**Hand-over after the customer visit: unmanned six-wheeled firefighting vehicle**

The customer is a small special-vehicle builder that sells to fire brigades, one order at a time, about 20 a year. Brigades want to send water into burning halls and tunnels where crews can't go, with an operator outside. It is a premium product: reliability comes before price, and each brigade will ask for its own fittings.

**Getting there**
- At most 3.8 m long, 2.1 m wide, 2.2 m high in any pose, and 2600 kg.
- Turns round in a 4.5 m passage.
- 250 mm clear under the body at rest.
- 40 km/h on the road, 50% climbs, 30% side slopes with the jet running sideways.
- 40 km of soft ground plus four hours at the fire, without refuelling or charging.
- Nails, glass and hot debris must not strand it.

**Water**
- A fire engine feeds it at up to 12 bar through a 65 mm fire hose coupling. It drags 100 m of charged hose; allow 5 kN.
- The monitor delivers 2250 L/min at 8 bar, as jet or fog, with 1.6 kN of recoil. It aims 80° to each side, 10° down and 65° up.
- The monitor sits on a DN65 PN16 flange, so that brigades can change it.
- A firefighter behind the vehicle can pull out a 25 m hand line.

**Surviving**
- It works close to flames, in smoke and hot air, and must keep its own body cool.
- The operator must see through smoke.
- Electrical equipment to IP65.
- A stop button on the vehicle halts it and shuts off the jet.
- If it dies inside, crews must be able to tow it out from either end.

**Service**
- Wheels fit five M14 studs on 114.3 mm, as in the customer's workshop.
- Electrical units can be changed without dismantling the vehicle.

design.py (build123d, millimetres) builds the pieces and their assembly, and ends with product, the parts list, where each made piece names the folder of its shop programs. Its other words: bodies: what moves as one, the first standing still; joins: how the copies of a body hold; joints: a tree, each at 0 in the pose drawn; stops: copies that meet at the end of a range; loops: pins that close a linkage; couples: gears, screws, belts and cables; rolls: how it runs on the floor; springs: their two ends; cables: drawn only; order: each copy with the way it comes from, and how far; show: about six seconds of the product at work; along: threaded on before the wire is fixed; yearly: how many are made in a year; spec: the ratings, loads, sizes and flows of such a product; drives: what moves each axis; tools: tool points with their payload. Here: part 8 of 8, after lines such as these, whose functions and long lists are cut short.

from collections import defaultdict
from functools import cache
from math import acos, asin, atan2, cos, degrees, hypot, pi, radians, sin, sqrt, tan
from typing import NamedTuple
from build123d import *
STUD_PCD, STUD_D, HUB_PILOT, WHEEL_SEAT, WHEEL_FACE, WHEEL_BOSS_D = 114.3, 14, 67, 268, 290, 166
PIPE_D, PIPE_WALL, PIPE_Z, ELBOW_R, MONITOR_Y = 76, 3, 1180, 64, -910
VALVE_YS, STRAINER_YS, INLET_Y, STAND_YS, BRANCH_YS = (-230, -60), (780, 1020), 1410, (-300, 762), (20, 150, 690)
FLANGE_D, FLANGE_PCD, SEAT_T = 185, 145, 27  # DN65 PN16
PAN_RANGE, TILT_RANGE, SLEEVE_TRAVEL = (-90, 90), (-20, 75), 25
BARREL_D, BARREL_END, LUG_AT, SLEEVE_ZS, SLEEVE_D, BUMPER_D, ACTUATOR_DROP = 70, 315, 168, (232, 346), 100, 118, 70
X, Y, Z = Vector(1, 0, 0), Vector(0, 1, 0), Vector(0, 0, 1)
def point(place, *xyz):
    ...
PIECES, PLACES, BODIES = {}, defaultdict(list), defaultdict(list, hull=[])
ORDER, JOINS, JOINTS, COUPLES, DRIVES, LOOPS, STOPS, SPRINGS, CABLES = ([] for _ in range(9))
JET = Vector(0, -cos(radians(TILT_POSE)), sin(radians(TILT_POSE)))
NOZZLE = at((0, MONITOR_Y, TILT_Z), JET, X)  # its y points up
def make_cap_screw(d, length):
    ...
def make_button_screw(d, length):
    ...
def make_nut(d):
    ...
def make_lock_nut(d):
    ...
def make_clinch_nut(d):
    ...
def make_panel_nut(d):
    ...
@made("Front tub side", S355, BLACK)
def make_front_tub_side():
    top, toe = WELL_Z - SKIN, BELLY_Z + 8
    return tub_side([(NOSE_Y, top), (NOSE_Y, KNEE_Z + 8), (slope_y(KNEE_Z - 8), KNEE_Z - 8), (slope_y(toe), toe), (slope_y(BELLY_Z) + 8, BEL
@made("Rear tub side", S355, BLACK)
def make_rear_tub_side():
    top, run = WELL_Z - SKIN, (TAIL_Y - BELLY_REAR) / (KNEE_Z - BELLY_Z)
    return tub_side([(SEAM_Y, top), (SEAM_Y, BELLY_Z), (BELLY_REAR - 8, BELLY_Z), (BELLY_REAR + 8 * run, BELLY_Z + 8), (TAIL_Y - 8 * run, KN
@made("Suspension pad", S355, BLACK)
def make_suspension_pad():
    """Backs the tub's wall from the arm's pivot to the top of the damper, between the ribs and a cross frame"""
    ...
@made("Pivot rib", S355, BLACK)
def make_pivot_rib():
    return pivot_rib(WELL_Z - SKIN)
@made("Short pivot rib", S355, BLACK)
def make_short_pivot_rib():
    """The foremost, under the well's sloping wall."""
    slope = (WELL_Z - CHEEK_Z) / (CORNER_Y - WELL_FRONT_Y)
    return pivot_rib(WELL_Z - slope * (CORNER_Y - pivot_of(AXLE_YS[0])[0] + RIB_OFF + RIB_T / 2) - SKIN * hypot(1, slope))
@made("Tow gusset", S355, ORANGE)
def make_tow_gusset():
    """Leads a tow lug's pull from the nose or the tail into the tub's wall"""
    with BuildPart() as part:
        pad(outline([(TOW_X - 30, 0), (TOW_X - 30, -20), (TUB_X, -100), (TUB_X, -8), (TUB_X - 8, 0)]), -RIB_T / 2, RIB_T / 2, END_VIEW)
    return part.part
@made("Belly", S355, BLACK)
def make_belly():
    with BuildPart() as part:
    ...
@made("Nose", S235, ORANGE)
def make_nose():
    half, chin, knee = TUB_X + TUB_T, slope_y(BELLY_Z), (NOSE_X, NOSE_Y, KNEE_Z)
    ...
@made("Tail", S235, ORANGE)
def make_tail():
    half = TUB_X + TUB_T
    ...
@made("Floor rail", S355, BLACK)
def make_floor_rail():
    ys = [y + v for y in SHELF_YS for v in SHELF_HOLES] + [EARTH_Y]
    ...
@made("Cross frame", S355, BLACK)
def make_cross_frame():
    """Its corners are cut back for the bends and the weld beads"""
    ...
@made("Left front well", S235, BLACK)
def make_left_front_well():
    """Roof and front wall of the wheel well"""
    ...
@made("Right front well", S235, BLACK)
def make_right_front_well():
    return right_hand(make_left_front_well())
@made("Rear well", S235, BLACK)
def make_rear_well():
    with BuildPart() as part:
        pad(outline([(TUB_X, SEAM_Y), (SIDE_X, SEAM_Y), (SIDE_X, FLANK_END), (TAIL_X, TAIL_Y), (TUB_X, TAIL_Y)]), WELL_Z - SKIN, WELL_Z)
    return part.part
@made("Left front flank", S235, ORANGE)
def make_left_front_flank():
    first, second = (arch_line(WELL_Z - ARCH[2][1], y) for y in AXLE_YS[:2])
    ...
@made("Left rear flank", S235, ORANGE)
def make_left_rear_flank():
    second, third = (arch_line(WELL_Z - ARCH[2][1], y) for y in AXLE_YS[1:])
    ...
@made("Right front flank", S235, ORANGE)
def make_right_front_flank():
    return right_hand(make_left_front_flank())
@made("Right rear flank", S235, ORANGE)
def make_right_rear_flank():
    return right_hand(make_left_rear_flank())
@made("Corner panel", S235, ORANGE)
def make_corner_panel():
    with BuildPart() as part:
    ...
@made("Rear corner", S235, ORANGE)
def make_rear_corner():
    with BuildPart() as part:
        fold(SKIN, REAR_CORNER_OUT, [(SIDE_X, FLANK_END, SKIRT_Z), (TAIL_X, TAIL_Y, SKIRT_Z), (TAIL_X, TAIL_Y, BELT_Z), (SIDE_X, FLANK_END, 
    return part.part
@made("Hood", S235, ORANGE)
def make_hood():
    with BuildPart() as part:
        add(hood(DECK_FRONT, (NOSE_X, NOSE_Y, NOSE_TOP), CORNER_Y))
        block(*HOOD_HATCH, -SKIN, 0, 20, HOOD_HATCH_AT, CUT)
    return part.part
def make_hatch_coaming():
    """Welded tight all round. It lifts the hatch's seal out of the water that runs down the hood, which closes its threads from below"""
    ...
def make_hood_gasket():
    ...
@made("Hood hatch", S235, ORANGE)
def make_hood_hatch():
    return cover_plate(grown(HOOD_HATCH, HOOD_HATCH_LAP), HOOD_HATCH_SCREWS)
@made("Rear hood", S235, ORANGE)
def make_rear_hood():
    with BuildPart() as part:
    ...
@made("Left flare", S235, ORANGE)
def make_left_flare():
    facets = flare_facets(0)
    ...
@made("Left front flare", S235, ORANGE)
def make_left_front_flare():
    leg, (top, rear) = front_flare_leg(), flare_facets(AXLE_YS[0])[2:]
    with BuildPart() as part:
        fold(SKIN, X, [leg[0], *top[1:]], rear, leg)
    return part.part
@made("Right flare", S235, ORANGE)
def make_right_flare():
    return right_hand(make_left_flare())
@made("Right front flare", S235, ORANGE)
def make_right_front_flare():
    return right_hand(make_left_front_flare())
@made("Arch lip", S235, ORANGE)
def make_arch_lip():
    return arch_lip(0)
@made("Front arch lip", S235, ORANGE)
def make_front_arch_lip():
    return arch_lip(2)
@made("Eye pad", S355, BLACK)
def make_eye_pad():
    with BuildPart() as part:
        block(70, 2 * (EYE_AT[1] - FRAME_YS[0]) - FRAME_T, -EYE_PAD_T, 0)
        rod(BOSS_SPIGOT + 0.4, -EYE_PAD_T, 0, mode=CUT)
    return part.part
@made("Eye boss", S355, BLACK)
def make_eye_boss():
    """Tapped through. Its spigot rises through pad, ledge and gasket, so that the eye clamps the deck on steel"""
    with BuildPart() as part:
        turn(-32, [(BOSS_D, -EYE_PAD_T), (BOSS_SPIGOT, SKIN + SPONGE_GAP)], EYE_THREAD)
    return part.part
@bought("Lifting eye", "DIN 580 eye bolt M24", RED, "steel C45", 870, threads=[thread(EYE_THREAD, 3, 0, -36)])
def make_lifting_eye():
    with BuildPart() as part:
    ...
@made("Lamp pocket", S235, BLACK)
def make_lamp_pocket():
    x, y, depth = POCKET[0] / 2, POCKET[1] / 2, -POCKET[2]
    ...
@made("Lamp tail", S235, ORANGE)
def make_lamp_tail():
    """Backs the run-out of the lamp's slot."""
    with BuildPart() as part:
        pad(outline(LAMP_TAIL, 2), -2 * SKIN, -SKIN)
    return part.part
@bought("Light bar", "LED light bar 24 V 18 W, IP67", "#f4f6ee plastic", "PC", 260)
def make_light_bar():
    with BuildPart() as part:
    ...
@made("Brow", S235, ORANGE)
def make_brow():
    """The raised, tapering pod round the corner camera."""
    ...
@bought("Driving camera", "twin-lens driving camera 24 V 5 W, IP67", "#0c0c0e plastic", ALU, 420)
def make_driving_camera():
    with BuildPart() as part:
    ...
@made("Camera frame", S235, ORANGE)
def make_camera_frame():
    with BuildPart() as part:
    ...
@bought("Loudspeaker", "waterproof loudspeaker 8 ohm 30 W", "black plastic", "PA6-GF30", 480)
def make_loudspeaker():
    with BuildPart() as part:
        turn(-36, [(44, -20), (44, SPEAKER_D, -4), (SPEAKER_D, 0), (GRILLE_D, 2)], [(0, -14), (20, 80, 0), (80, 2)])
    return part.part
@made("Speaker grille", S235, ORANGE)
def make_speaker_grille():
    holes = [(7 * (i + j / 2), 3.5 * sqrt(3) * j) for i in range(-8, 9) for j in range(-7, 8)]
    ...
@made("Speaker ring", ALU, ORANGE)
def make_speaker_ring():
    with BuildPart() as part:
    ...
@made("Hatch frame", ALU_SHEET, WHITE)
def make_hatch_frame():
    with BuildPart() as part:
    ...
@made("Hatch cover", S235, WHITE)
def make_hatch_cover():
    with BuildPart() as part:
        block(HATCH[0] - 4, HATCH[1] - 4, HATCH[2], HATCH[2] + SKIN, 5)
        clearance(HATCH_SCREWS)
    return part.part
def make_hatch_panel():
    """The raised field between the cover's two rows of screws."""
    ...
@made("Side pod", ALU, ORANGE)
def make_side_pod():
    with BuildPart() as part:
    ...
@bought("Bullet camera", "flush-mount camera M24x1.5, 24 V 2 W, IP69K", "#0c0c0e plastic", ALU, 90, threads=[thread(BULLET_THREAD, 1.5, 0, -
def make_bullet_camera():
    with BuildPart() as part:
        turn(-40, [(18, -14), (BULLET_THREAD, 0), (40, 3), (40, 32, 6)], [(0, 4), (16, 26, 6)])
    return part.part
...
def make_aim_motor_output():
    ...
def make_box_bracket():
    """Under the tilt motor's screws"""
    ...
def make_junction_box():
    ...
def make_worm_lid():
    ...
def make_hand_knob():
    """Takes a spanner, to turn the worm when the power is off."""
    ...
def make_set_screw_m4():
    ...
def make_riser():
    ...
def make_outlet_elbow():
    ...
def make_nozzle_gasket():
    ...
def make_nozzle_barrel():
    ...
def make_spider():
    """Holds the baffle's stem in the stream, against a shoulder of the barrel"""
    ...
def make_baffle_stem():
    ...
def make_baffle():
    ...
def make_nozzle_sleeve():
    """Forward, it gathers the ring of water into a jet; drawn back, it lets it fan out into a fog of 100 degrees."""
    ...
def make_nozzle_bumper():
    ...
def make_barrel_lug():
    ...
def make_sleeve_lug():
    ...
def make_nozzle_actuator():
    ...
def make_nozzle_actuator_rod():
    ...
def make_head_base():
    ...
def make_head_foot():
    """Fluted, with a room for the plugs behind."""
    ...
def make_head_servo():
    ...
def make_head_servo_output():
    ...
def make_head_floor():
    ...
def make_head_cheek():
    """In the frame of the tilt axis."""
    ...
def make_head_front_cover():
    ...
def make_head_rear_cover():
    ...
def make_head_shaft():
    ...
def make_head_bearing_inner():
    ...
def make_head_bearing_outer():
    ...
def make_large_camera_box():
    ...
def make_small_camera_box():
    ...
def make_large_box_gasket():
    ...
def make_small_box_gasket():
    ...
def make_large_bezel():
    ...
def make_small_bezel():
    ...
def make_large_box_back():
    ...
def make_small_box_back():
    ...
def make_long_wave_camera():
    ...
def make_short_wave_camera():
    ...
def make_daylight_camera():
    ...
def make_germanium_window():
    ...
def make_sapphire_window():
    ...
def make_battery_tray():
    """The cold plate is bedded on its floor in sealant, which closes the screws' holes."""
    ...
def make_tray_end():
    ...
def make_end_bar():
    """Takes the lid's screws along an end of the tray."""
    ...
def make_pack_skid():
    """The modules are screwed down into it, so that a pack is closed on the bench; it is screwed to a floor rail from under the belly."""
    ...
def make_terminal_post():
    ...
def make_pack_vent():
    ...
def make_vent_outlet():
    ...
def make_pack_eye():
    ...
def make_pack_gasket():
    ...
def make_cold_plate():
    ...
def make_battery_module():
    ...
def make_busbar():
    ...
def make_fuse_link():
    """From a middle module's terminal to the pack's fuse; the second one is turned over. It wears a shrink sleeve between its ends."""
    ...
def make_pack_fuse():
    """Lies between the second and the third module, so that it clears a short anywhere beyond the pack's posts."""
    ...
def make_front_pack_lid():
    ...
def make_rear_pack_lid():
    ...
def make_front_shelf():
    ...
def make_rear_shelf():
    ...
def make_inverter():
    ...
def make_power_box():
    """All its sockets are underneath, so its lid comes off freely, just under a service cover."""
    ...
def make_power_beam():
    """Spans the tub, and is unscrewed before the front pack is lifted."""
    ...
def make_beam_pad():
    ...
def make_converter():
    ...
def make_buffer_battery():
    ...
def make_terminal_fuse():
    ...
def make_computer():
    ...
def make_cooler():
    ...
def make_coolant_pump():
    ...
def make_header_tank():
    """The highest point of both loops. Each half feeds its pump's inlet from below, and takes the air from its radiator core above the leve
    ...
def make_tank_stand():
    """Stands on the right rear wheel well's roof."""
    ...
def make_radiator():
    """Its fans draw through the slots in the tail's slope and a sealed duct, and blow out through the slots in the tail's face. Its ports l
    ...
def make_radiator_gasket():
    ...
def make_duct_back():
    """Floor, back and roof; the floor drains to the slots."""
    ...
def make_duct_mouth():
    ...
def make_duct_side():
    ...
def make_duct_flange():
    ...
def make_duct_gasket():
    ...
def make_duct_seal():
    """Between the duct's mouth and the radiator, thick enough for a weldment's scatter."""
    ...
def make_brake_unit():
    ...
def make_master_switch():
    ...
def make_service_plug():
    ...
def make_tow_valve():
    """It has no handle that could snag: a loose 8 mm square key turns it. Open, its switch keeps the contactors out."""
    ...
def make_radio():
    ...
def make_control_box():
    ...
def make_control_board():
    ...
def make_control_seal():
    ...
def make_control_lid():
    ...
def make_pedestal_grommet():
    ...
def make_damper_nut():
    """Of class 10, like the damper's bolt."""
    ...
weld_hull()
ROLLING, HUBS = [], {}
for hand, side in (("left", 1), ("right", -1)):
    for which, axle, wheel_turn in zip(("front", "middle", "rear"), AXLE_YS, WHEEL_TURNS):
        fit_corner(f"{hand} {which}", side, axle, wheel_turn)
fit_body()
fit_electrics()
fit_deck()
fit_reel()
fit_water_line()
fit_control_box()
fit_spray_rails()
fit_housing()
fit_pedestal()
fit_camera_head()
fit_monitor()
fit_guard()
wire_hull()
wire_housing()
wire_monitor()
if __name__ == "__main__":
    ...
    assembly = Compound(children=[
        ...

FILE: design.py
        *[place * make_beacon() for place in PLACES["Beacon"]],  # Beacon
        *[place * make_antenna() for place in PLACES["Antenna"]],  # Antenna
        *[place * make_stop_button() for place in PLACES["Stop button"]],  # Stop button
        *[place * make_left_pedestal_side() for place in PLACES["Left pedestal side"]],  # Left pedestal side
        *[place * make_right_pedestal_side() for place in PLACES["Right pedestal side"]],  # Right pedestal side
        *[place * make_pedestal_nose() for place in PLACES["Pedestal nose"]],  # Pedestal nose
        *[place * make_pedestal_top() for place in PLACES["Pedestal top"]],  # Pedestal top
        *[place * make_ramp_cover() for place in PLACES["Ramp cover"]],  # Ramp cover
        *[place * make_monitor_seat() for place in PLACES["Monitor seat"]],  # Monitor seat
        *[place * make_feed_stub() for place in PLACES["Feed stub"]],  # Feed stub
        *[place * make_feed_o_ring() for place in PLACES["Feed O-ring"]],  # Feed O-ring
        *[place * make_feed_circlip() for place in PLACES["Feed circlip"]],  # Feed circlip
        *[place * make_feed_elbow() for place in PLACES["Feed elbow"]],  # Feed elbow
        *[place * make_feed_pipe() for place in PLACES["Feed pipe"]],  # Feed pipe
        *[place * make_manifold() for place in PLACES["Manifold"]],  # Manifold
        *[place * make_inlet_pipe() for place in PLACES["Inlet pipe"]],  # Inlet pipe
        *[place * make_valve_body() for place in PLACES["Valve body"]],  # Valve body
        *[place * make_valve_ball() for place in PLACES["Valve ball"]],  # Valve ball
        *[place * make_strainer() for place in PLACES["Strainer"]],  # Strainer
        *[place * make_inlet_coupling() for place in PLACES["Inlet coupling"]],  # Inlet coupling
        *[place * make_pipe_stand() for place in PLACES["Pipe stand"]],  # Pipe stand
        *[place * make_inlet_anchor() for place in PLACES["Inlet anchor"]],  # Inlet anchor
        *[place * make_anchor_web() for place in PLACES["Anchor web"]],  # Anchor web
        *[place * make_spray_valve() for place in PLACES["Spray valve"]],  # Spray valve
        *[place * make_hose_end() for place in PLACES["Hose end"]],  # Hose end
        *[place * make_long_hose_elbow() for place in PLACES["Long hose elbow"]],  # Long hose elbow
        *[place * make_short_hose_elbow() for place in PLACES["Short hose elbow"]],  # Short hose elbow
        *[place * make_rail_hose_elbow() for place in PLACES["Rail hose elbow"]],  # Rail hose elbow
        *[place * make_side_hose() for place in PLACES["Side hose"]],  # Side hose
        *[place * make_reel_stand() for place in PLACES["Reel stand"]],  # Reel stand
        *[place * make_reel_shaft() for place in PLACES["Reel shaft"]],  # Reel shaft
        *[place * make_reel_key() for place in PLACES["Reel key"]],  # Reel key
        *[place * make_hose_nozzle() for place in PLACES["Hose nozzle"]],  # Hose nozzle
        *[place * make_nozzle_clip() for place in PLACES["Nozzle clip"]],  # Nozzle clip
        *[place * make_fairlead() for place in PLACES["Fairlead"]],  # Fairlead
        *[place * make_rewind_button() for place in PLACES["Rewind button"]],  # Rewind button
        *[place * make_reel_riser() for place in PLACES["Reel riser"]],  # Reel riser
        *[place * make_reel_elbow() for place in PLACES["Reel elbow"]],  # Reel elbow
        *[place * make_reel_drum() for place in PLACES["Reel drum"]],  # Reel drum
        *[place * make_reel_flange() for place in PLACES["Reel flange"]],  # Reel flange
        *[place * make_reel_bearing_housing() for place in PLACES["Reel bearing housing"]],  # Reel bearing housing
        *[place * make_reel_bearing_ring() for place in PLACES["Reel bearing ring"]],  # Reel bearing ring
        *[place * make_reel_motor() for place in PLACES["Reel motor"]],  # Reel motor
        *[place * make_reel_motor_output() for place in PLACES["Reel motor output"]],  # Reel motor output
        *[place * make_set_screw_m8() for place in PLACES["Set screw M8"]],  # Set screw M8
        *[place * make_swivel_joint_stem() for place in PLACES["Swivel joint stem"]],  # Swivel joint stem
        *[place * make_swivel_joint_body() for place in PLACES["Swivel joint body"]],  # Swivel joint body
        *[place * make_monitor_foot() for place in PLACES["Monitor foot"]],  # Monitor foot
        *[place * make_pilot_ring() for place in PLACES["Pilot ring"]],  # Pilot ring
        *[place * make_pan_spacer() for place in PLACES["Pan spacer"]],  # Pan spacer
        *[place * make_foot_gasket() for place in PLACES["Foot gasket"]],  # Foot gasket
        *[place * make_swivel_housing() for place in PLACES["Swivel housing"]],  # Swivel housing
        *[place * make_swivel_bearing_inner() for place in PLACES["Swivel bearing inner"]],  # Swivel bearing inner
        *[place * make_swivel_bearing_outer() for place in PLACES["Swivel bearing outer"]],  # Swivel bearing outer
        *[place * make_swivel_circlip() for place in PLACES["Swivel circlip"]],  # Swivel circlip
        *[place * make_swivel_o_ring() for place in PLACES["Swivel O-ring"]],  # Swivel O-ring
        *[place * make_swivel_key() for place in PLACES["Swivel key"]],  # Swivel key
        *[place * make_worm_wheel() for place in PLACES["Worm wheel"]],  # Worm wheel
        *[place * make_worm() for place in PLACES["Worm"]],  # Worm
        *[place * make_worm_bearing_inner() for place in PLACES["Worm bearing inner"]],  # Worm bearing inner
        *[place * make_worm_bearing_outer() for place in PLACES["Worm bearing outer"]],  # Worm bearing outer
        *[place * make_aim_motor() for place in PLACES["Aim motor"]],  # Aim motor
        *[place * make_aim_motor_output() for place in PLACES["Aim motor output"]],  # Aim motor output
        *[place * make_box_bracket() for place in PLACES["Box bracket"]],  # Box bracket
        *[place * make_junction_box() for place in PLACES["Junction box"]],  # Junction box
        *[place * make_worm_lid() for place in PLACES["Worm lid"]],  # Worm lid
        *[place * make_hand_knob() for place in PLACES["Hand knob"]],  # Hand knob
        *[place * make_set_screw_m4() for place in PLACES["Set screw M4"]],  # Set screw M4
        *[place * make_riser() for place in PLACES["Riser"]],  # Riser
        *[place * make_outlet_elbow() for place in PLACES["Outlet elbow"]],  # Outlet elbow
        *[place * make_nozzle_gasket() for place in PLACES["Nozzle gasket"]],  # Nozzle gasket
        *[place * make_nozzle_barrel() for place in PLACES["Nozzle barrel"]],  # Nozzle barrel
        *[place * make_spider() for place in PLACES["Spider"]],  # Spider
        *[place * make_baffle_stem() for place in PLACES["Baffle stem"]],  # Baffle stem
        *[place * make_baffle() for place in PLACES["Baffle"]],  # Baffle
        *[place * make_nozzle_sleeve() for place in PLACES["Nozzle sleeve"]],  # Nozzle sleeve
        *[place * make_nozzle_bumper() for place in PLACES["Nozzle bumper"]],  # Nozzle bumper
        *[place * make_barrel_lug() for place in PLACES["Barrel lug"]],  # Barrel lug
        *[place * make_sleeve_lug() for place in PLACES["Sleeve lug"]],  # Sleeve lug
        *[place * make_nozzle_actuator() for place in PLACES["Nozzle actuator"]],  # Nozzle actuator
        *[place * make_nozzle_actuator_rod() for place in PLACES["Nozzle actuator rod"]],  # Nozzle actuator rod
        *[place * make_head_base() for place in PLACES["Head base"]],  # Head base
        *[place * make_head_foot() for place in PLACES["Head foot"]],  # Head foot
        *[place * make_head_servo() for place in PLACES["Head servo"]],  # Head servo
        *[place * make_head_servo_output() for place in PLACES["Head servo output"]],  # Head servo output
        *[place * make_head_floor() for place in PLACES["Head floor"]],  # Head floor
        *[place * make_head_cheek() for place in PLACES["Head cheek"]],  # Head cheek
        *[place * make_head_front_cover() for place in PLACES["Head front cover"]],  # Head front cover
        *[place * make_head_rear_cover() for place in PLACES["Head rear cover"]],  # Head rear cover
        *[place * make_head_shaft() for place in PLACES["Head shaft"]],  # Head shaft
        *[place * make_head_bearing_inner() for place in PLACES["Head bearing inner"]],  # Head bearing inner
        *[place * make_head_bearing_outer() for place in PLACES["Head bearing outer"]],  # Head bearing outer
        *[place * make_large_camera_box() for place in PLACES["Large camera box"]],  # Large camera box
        *[place * make_small_camera_box() for place in PLACES["Small camera box"]],  # Small camera box
        *[place * make_large_box_gasket() for place in PLACES["Large box gasket"]],  # Large box gasket
        *[place * make_small_box_gasket() for place in PLACES["Small box gasket"]],  # Small box gasket
        *[place * make_large_bezel() for place in PLACES["Large bezel"]],  # Large bezel
        *[place * make_small_bezel() for place in PLACES["Small bezel"]],  # Small bezel
        *[place * make_large_box_back() for place in PLACES["Large box back"]],  # Large box back
        *[place * make_small_box_back() for place in PLACES["Small box back"]],  # Small box back
        *[place * make_long_wave_camera() for place in PLACES["Long wave camera"]],  # Long wave camera
        *[place * make_short_wave_camera() for place in PLACES["Short wave camera"]],  # Short wave camera
        *[place * make_daylight_camera() for place in PLACES["Daylight camera"]],  # Daylight camera
        *[place * make_germanium_window() for place in PLACES["Germanium window"]],  # Germanium window
        *[place * make_sapphire_window() for place in PLACES["Sapphire window"]],  # Sapphire window
        *[place * make_battery_tray() for place in PLACES["Battery tray"]],  # Battery tray
        *[place * make_tray_end() for place in PLACES["Tray end"]],  # Tray end
        *[place * make_end_bar() for place in PLACES["End bar"]],  # End bar
        *[place * make_pack_skid() for place in PLACES["Pack skid"]],  # Pack skid
        *[place * make_terminal_post() for place in PLACES["Terminal post"]],  # Terminal post
        *[place * make_pack_vent() for place in PLACES["Pack vent"]],  # Pack vent
        *[place * make_vent_outlet() for place in PLACES["Vent outlet"]],  # Vent outlet
        *[place * make_pack_eye() for place in PLACES["Pack eye"]],  # Pack eye
        *[place * make_pack_gasket() for place in PLACES["Pack gasket"]],  # Pack gasket
        *[place * make_cold_plate() for place in PLACES["Cold plate"]],  # Cold plate
        *[place * make_battery_module() for place in PLACES["Battery module"]],  # Battery module
        *[place * make_busbar() for place in PLACES["Busbar"]],  # Busbar
        *[place * make_front_pack_lid() for place in PLACES["Front pack lid"]],  # Front pack lid
        *[place * make_rear_pack_lid() for place in PLACES["Rear pack lid"]],  # Rear pack lid
        *[place * make_front_shelf() for place in PLACES["Front shelf"]],  # Front shelf
        *[place * make_rear_shelf() for place in PLACES["Rear shelf"]],  # Rear shelf
        *[place * make_inverter() for place in PLACES["Inverter"]],  # Inverter
        *[place * make_power_box() for place in PLACES["Power box"]],  # Power box
        *[place * make_converter() for place in PLACES["Converter"]],  # Converter
        *[place * make_buffer_battery() for place in PLACES["Buffer battery"]],  # Buffer battery
        *[place * make_computer() for place in PLACES["Computer"]],  # Computer
        *[place * make_cooler() for place in PLACES["Cooler"]],  # Cooler
        *[place * make_coolant_pump() for place in PLACES["Coolant pump"]],  # Coolant pump
        *[place * make_radiator() for place in PLACES["Radiator"]],  # Radiator
        *[place * make_brake_unit() for place in PLACES["Brake unit"]],  # Brake unit
        *[place * make_master_switch() for place in PLACES["Master switch"]],  # Master switch
        *[place * make_service_plug() for place in PLACES["Service plug"]],  # Service plug
        *[place * make_tow_valve() for place in PLACES["Tow valve"]],  # Tow valve
        *[place * make_radio() for place in PLACES["Radio"]],  # Radio
        *[place * make_control_box() for place in PLACES["Control box"]],  # Control box
        *[place * make_control_board() for place in PLACES["Control board"]],  # Control board
        *[place * make_control_seal() for place in PLACES["Control seal"]],  # Control seal
        *[place * make_control_lid() for place in PLACES["Control lid"]],  # Control lid
        *[place * make_clinch_nut(5) for place in PLACES["Clinch nut M5"]],  # Clinch nut M5
        *[place * make_clinch_nut(6) for place in PLACES["Clinch nut M6"]],  # Clinch nut M6
        *[place * make_clinch_nut(4) for place in PLACES["Clinch nut M4"]],  # Clinch nut M4
        *[place * make_cap_screw(5, 20) for place in PLACES["Cap screw M5x20"]],  # Cap screw M5x20
        *[place * make_cap_screw(12, 35) for place in PLACES["Cap screw M12x35"]],  # Cap screw M12x35
        *[place * make_cap_screw(10, 100) for place in PLACES["Cap screw M10x100"]],  # Cap screw M10x100
        *[place * make_cap_screw(10, 20) for place in PLACES["Cap screw M10x20"]],  # Cap screw M10x20
        *[place * make_damper_nut() for place in PLACES["Lock nut M20"]],  # Lock nut M20
        *[place * make_cap_screw(6, 20) for place in PLACES["Cap screw M6x20"]],  # Cap screw M6x20
        *[place * make_cap_screw(4, 8) for place in PLACES["Cap screw M4x8"]],  # Cap screw M4x8
        *[place * make_button_screw(5, 12) for place in PLACES["Button screw M5x12"]],  # Button screw M5x12
        *[place * make_button_screw(6, 16) for place in PLACES["Button screw M6x16"]],  # Button screw M6x16
        *[place * make_button_screw(6, 20) for place in PLACES["Button screw M6x20"]],  # Button screw M6x20
        *[place * make_cap_screw(5, 35) for place in PLACES["Cap screw M5x35"]],  # Cap screw M5x35
        *[place * make_panel_nut(24) for place in PLACES["Panel nut M24"]],  # Panel nut M24
        *[place * make_button_screw(4, 10) for place in PLACES["Button screw M4x10"]],  # Button screw M4x10
        *[place * make_button_screw(5, 30) for place in PLACES["Button screw M5x30"]],  # Button screw M5x30
        *[place * make_button_screw(6, 12) for place in PLACES["Button screw M6x12"]],  # Button screw M6x12
        *[place * make_button_screw(5, 10) for place in PLACES["Button screw M5x10"]],  # Button screw M5x10
        *[place * make_button_screw(6, 8) for place in PLACES["Button screw M6x8"]],  # Button screw M6x8
        *[place * make_panel_nut(32) for place in PLACES["Panel nut M32"]],  # Panel nut M32
        *[place * make_cap_screw(6, 120) for place in PLACES["Cap screw M6x120"]],  # Cap screw M6x120
        *[place * make_button_screw(8, 50) for place in PLACES["Button screw M8x50"]],  # Button screw M8x50
        *[place * make_cap_screw(6, 10) for place in PLACES["Cap screw M6x10"]],  # Cap screw M6x10
        *[place * make_cap_screw(6, 14) for place in PLACES["Cap screw M6x14"]],  # Cap screw M6x14
        *[place * make_panel_nut(16) for place in PLACES["Panel nut M16"]],  # Panel nut M16
        *[place * make_cap_screw(14, 40) for place in PLACES["Cap screw M14x40"]],  # Cap screw M14x40
        *[place * make_lock_nut(14) for place in PLACES["Lock nut M14"]],  # Lock nut M14
        *[place * make_cap_screw(6, 12) for place in PLACES["Cap screw M6x12"]],  # Cap screw M6x12
        *[place * make_cap_screw(10, 25) for place in PLACES["Cap screw M10x25"]],  # Cap screw M10x25
        *[place * make_cap_screw(3, 6) for place in PLACES["Cap screw M3x6"]],  # Cap screw M3x6
        *[place * make_button_screw(4, 16) for place in PLACES["Button screw M4x16"]],  # Button screw M4x16
        *[place * make_lock_nut(6) for place in PLACES["Lock nut M6"]],  # Lock nut M6
        *[place * make_panel_nut(22) for place in PLACES["Panel nut M22"]],  # Panel nut M22
        *[place * make_panel_nut(10) for place in PLACES["Panel nut M10"]],  # Panel nut M10
        *[place * make_button_screw(5, 8) for place in PLACES["Button screw M5x8"]],  # Button screw M5x8
        *[place * make_button_screw(5, 16) for place in PLACES["Button screw M5x16"]],  # Button screw M5x16
        *[place * make_button_screw(4, 6) for place in PLACES["Button screw M4x6"]],  # Button screw M4x6
        *[place * make_button_screw(4, 8) for place in PLACES["Button screw M4x8"]],  # Button screw M4x8
        *[place * make_cap_screw(5, 16) for place in PLACES["Cap screw M5x16"]],  # Cap screw M5x16
        *[place * make_button_screw(5, 20) for place in PLACES["Button screw M5x20"]],  # Button screw M5x20
        *[place * make_button_screw(4, 20) for place in PLACES["Button screw M4x20"]],  # Button screw M4x20
        *[place * make_cap_screw(4, 70) for place in PLACES["Cap screw M4x70"]],  # Cap screw M4x70
        *[place * make_cap_screw(4, 12) for place in PLACES["Cap screw M4x12"]],  # Cap screw M4x12
        *[place * make_cap_screw(5, 60) for place in PLACES["Cap screw M5x60"]],  # Cap screw M5x60
        *[place * make_nut(10) for place in PLACES["Nut M10"]],  # Nut M10
        *[place * make_cap_screw(16, 40) for place in PLACES["Cap screw M16x40"]],  # Cap screw M16x40
        *[place * make_beam_pad() for place in PLACES["Beam pad"]],  # Beam pad
        *[place * make_tank_stand() for place in PLACES["Tank stand"]],  # Tank stand
        *[place * make_hatch_coaming() for place in PLACES["Hatch coaming"]],  # Hatch coaming
        *[place * make_damper_sleeve() for place in PLACES["Damper sleeve"]],  # Damper sleeve
        *[place * make_motor_socket() for place in PLACES["Motor socket"]],  # Motor socket
        *[place * make_motor_plug() for place in PLACES["Motor plug"]],  # Motor plug
        *[place * make_damper_bush() for place in PLACES["Damper bush"]],  # Damper bush
        *[place * make_cap_screw(20, 170) for place in PLACES["Cap screw M20x170"]],  # Cap screw M20x170
        *[place * make_nose_box_gasket() for place in PLACES["Nose box gasket"]],  # Nose box gasket
        *[place * make_chin_gasket() for place in PLACES["Chin gasket"]],  # Chin gasket
        *[place * make_nose_lining() for place in PLACES["Nose lining"]],  # Nose lining
        *[place * make_chin_lining() for place in PLACES["Chin lining"]],  # Chin lining
        *[place * make_hood_lining() for place in PLACES["Hood lining"]],  # Hood lining
        *[place * make_pack_fuse() for place in PLACES["Pack fuse"]],  # Pack fuse
        *[place * make_fuse_link() for place in PLACES["Fuse link"]],  # Fuse link
        *[place * make_button_screw(8, 16) for place in PLACES["Button screw M8x16"]],  # Button screw M8x16
        *[place * make_nut(8) for place in PLACES["Nut M8"]],  # Nut M8
        *[place * make_radiator_gasket() for place in PLACES["Radiator gasket"]],  # Radiator gasket
        *[place * make_duct_gasket() for place in PLACES["Duct gasket"]],  # Duct gasket
        *[place * make_duct_flange() for place in PLACES["Duct flange"]],  # Duct flange
        *[place * make_duct_mouth() for place in PLACES["Duct mouth"]],  # Duct mouth
        *[place * make_duct_side() for place in PLACES["Duct side"]],  # Duct side
        *[place * make_duct_back() for place in PLACES["Duct back"]],  # Duct back
        *[place * make_duct_seal() for place in PLACES["Duct seal"]],  # Duct seal
        *[place * make_terminal_fuse() for place in PLACES["Terminal fuse"]],  # Terminal fuse
        *[place * make_power_beam() for place in PLACES["Power beam"]],  # Power beam
        *[place * make_cap_screw(8, 30) for place in PLACES["Cap screw M8x30"]],  # Cap screw M8x30
        *[place * make_header_tank() for place in PLACES["Header tank"]],  # Header tank
        *[place * make_deck_gasket() for place in PLACES["Deck gasket"]],  # Deck gasket
        *[place * make_washer_m10() for place in PLACES["Washer M10"]],  # Washer M10
        *[place * make_front_deck_lining() for place in PLACES["Front deck lining"]],  # Front deck lining
        *[place * make_cover_lining() for place in PLACES["Cover lining"]],  # Cover lining
        *[place * make_service_gasket() for place in PLACES["Service gasket"]],  # Service gasket
        *[place * make_service_cover() for place in PLACES["Service cover"]],  # Service cover
        *[place * make_deck_cover_gasket() for place in PLACES["Deck cover gasket"]],  # Deck cover gasket
        *[place * make_hood_gasket() for place in PLACES["Hood gasket"]],  # Hood gasket
        *[place * make_hatch_lining() for place in PLACES["Hatch lining"]],  # Hatch lining
        *[place * make_hatch_panel() for place in PLACES["Hatch panel"]],  # Hatch panel
        *[place * make_pedestal_grommet() for place in PLACES["Pedestal grommet"]],  # Pedestal grommet
    ])

product = {
    "name": "Unmanned six-wheeled firefighting vehicle",
    "yearly": 20,
    "pieces": PIECES,
    "bodies": BODIES,
    "joins": JOINS,
    "joints": JOINTS,
    "loops": LOOPS,
    "stops": STOPS,
    "springs": SPRINGS,
    "couples": COUPLES,
    "drives": DRIVES,
    "rolls": {"along": [0, -1, 0], "wheels": ROLLING},
    "cables": CABLES,
    "order": ORDER,
    "show": [{"move": {"roll": 900, "reel": 240, "camera pan": 45, "valve": 90}, "seconds": 1.6},
             {"move": {"camera pan": -50, "pan": -45, "tilt": 35, "valve": 0}, "seconds": 1.4},
             {"light": True, "seconds": 0.2},
             {"move": {"camera pan": 50, "camera tilt": 22, "pan": 50, "tilt": 50, "sleeve": -SLEEVE_TRAVEL}, "seconds": 1.8},
             {"move": {"roll": 0, "reel": 0, "camera pan": 0, "camera tilt": 0, "pan": 0, "tilt": 0, "sleeve": 0}, "seconds": 1.6}],
    "tools": [{"on": "Nozzle sleeve-1", "at": point(NOZZLE, 0, 0, SLEEVE_ZS[1]), "payload_kg": 2}],  # the water in the nozzle
    "spec": {"size": [None, 3360, 1900], "volts": 350,
             "ip": 65,  # of the packs, the drives, the electronics and the camera boxes. The hull's covers are gasketed and its belly drains; the housing only sheds water
             "grams": 2250000,
             "loads": [{"on": "Nozzle barrel-1", "newtons": 1600, "way": -JET, "at": point(NOZZLE, 0, 0, BARREL_END)}, {"in": "Manifold-1", "bar": 12},
                       {"on": "Inlet coupling-1", "newtons": 5000, "way": Y, "at": (0, INLET_Y + 60, PIPE_Z)}],  # the drag of 100 m of charged hose
             "flows": [{"of": "water", "bar": 8, "in": (0, INLET_Y + 60, PIPE_Z), "out": point(NOZZLE, 0, BARREL_D / 2 - 12, BARREL_END - 10), "open": {"valve": 0}, "shut": {"valve": 90}}],
             "mates": [["Hub-1", f"PCD {STUD_PCD}"], ["Monitor seat-1", f"PCD {FLANGE_PCD}"]]},
}
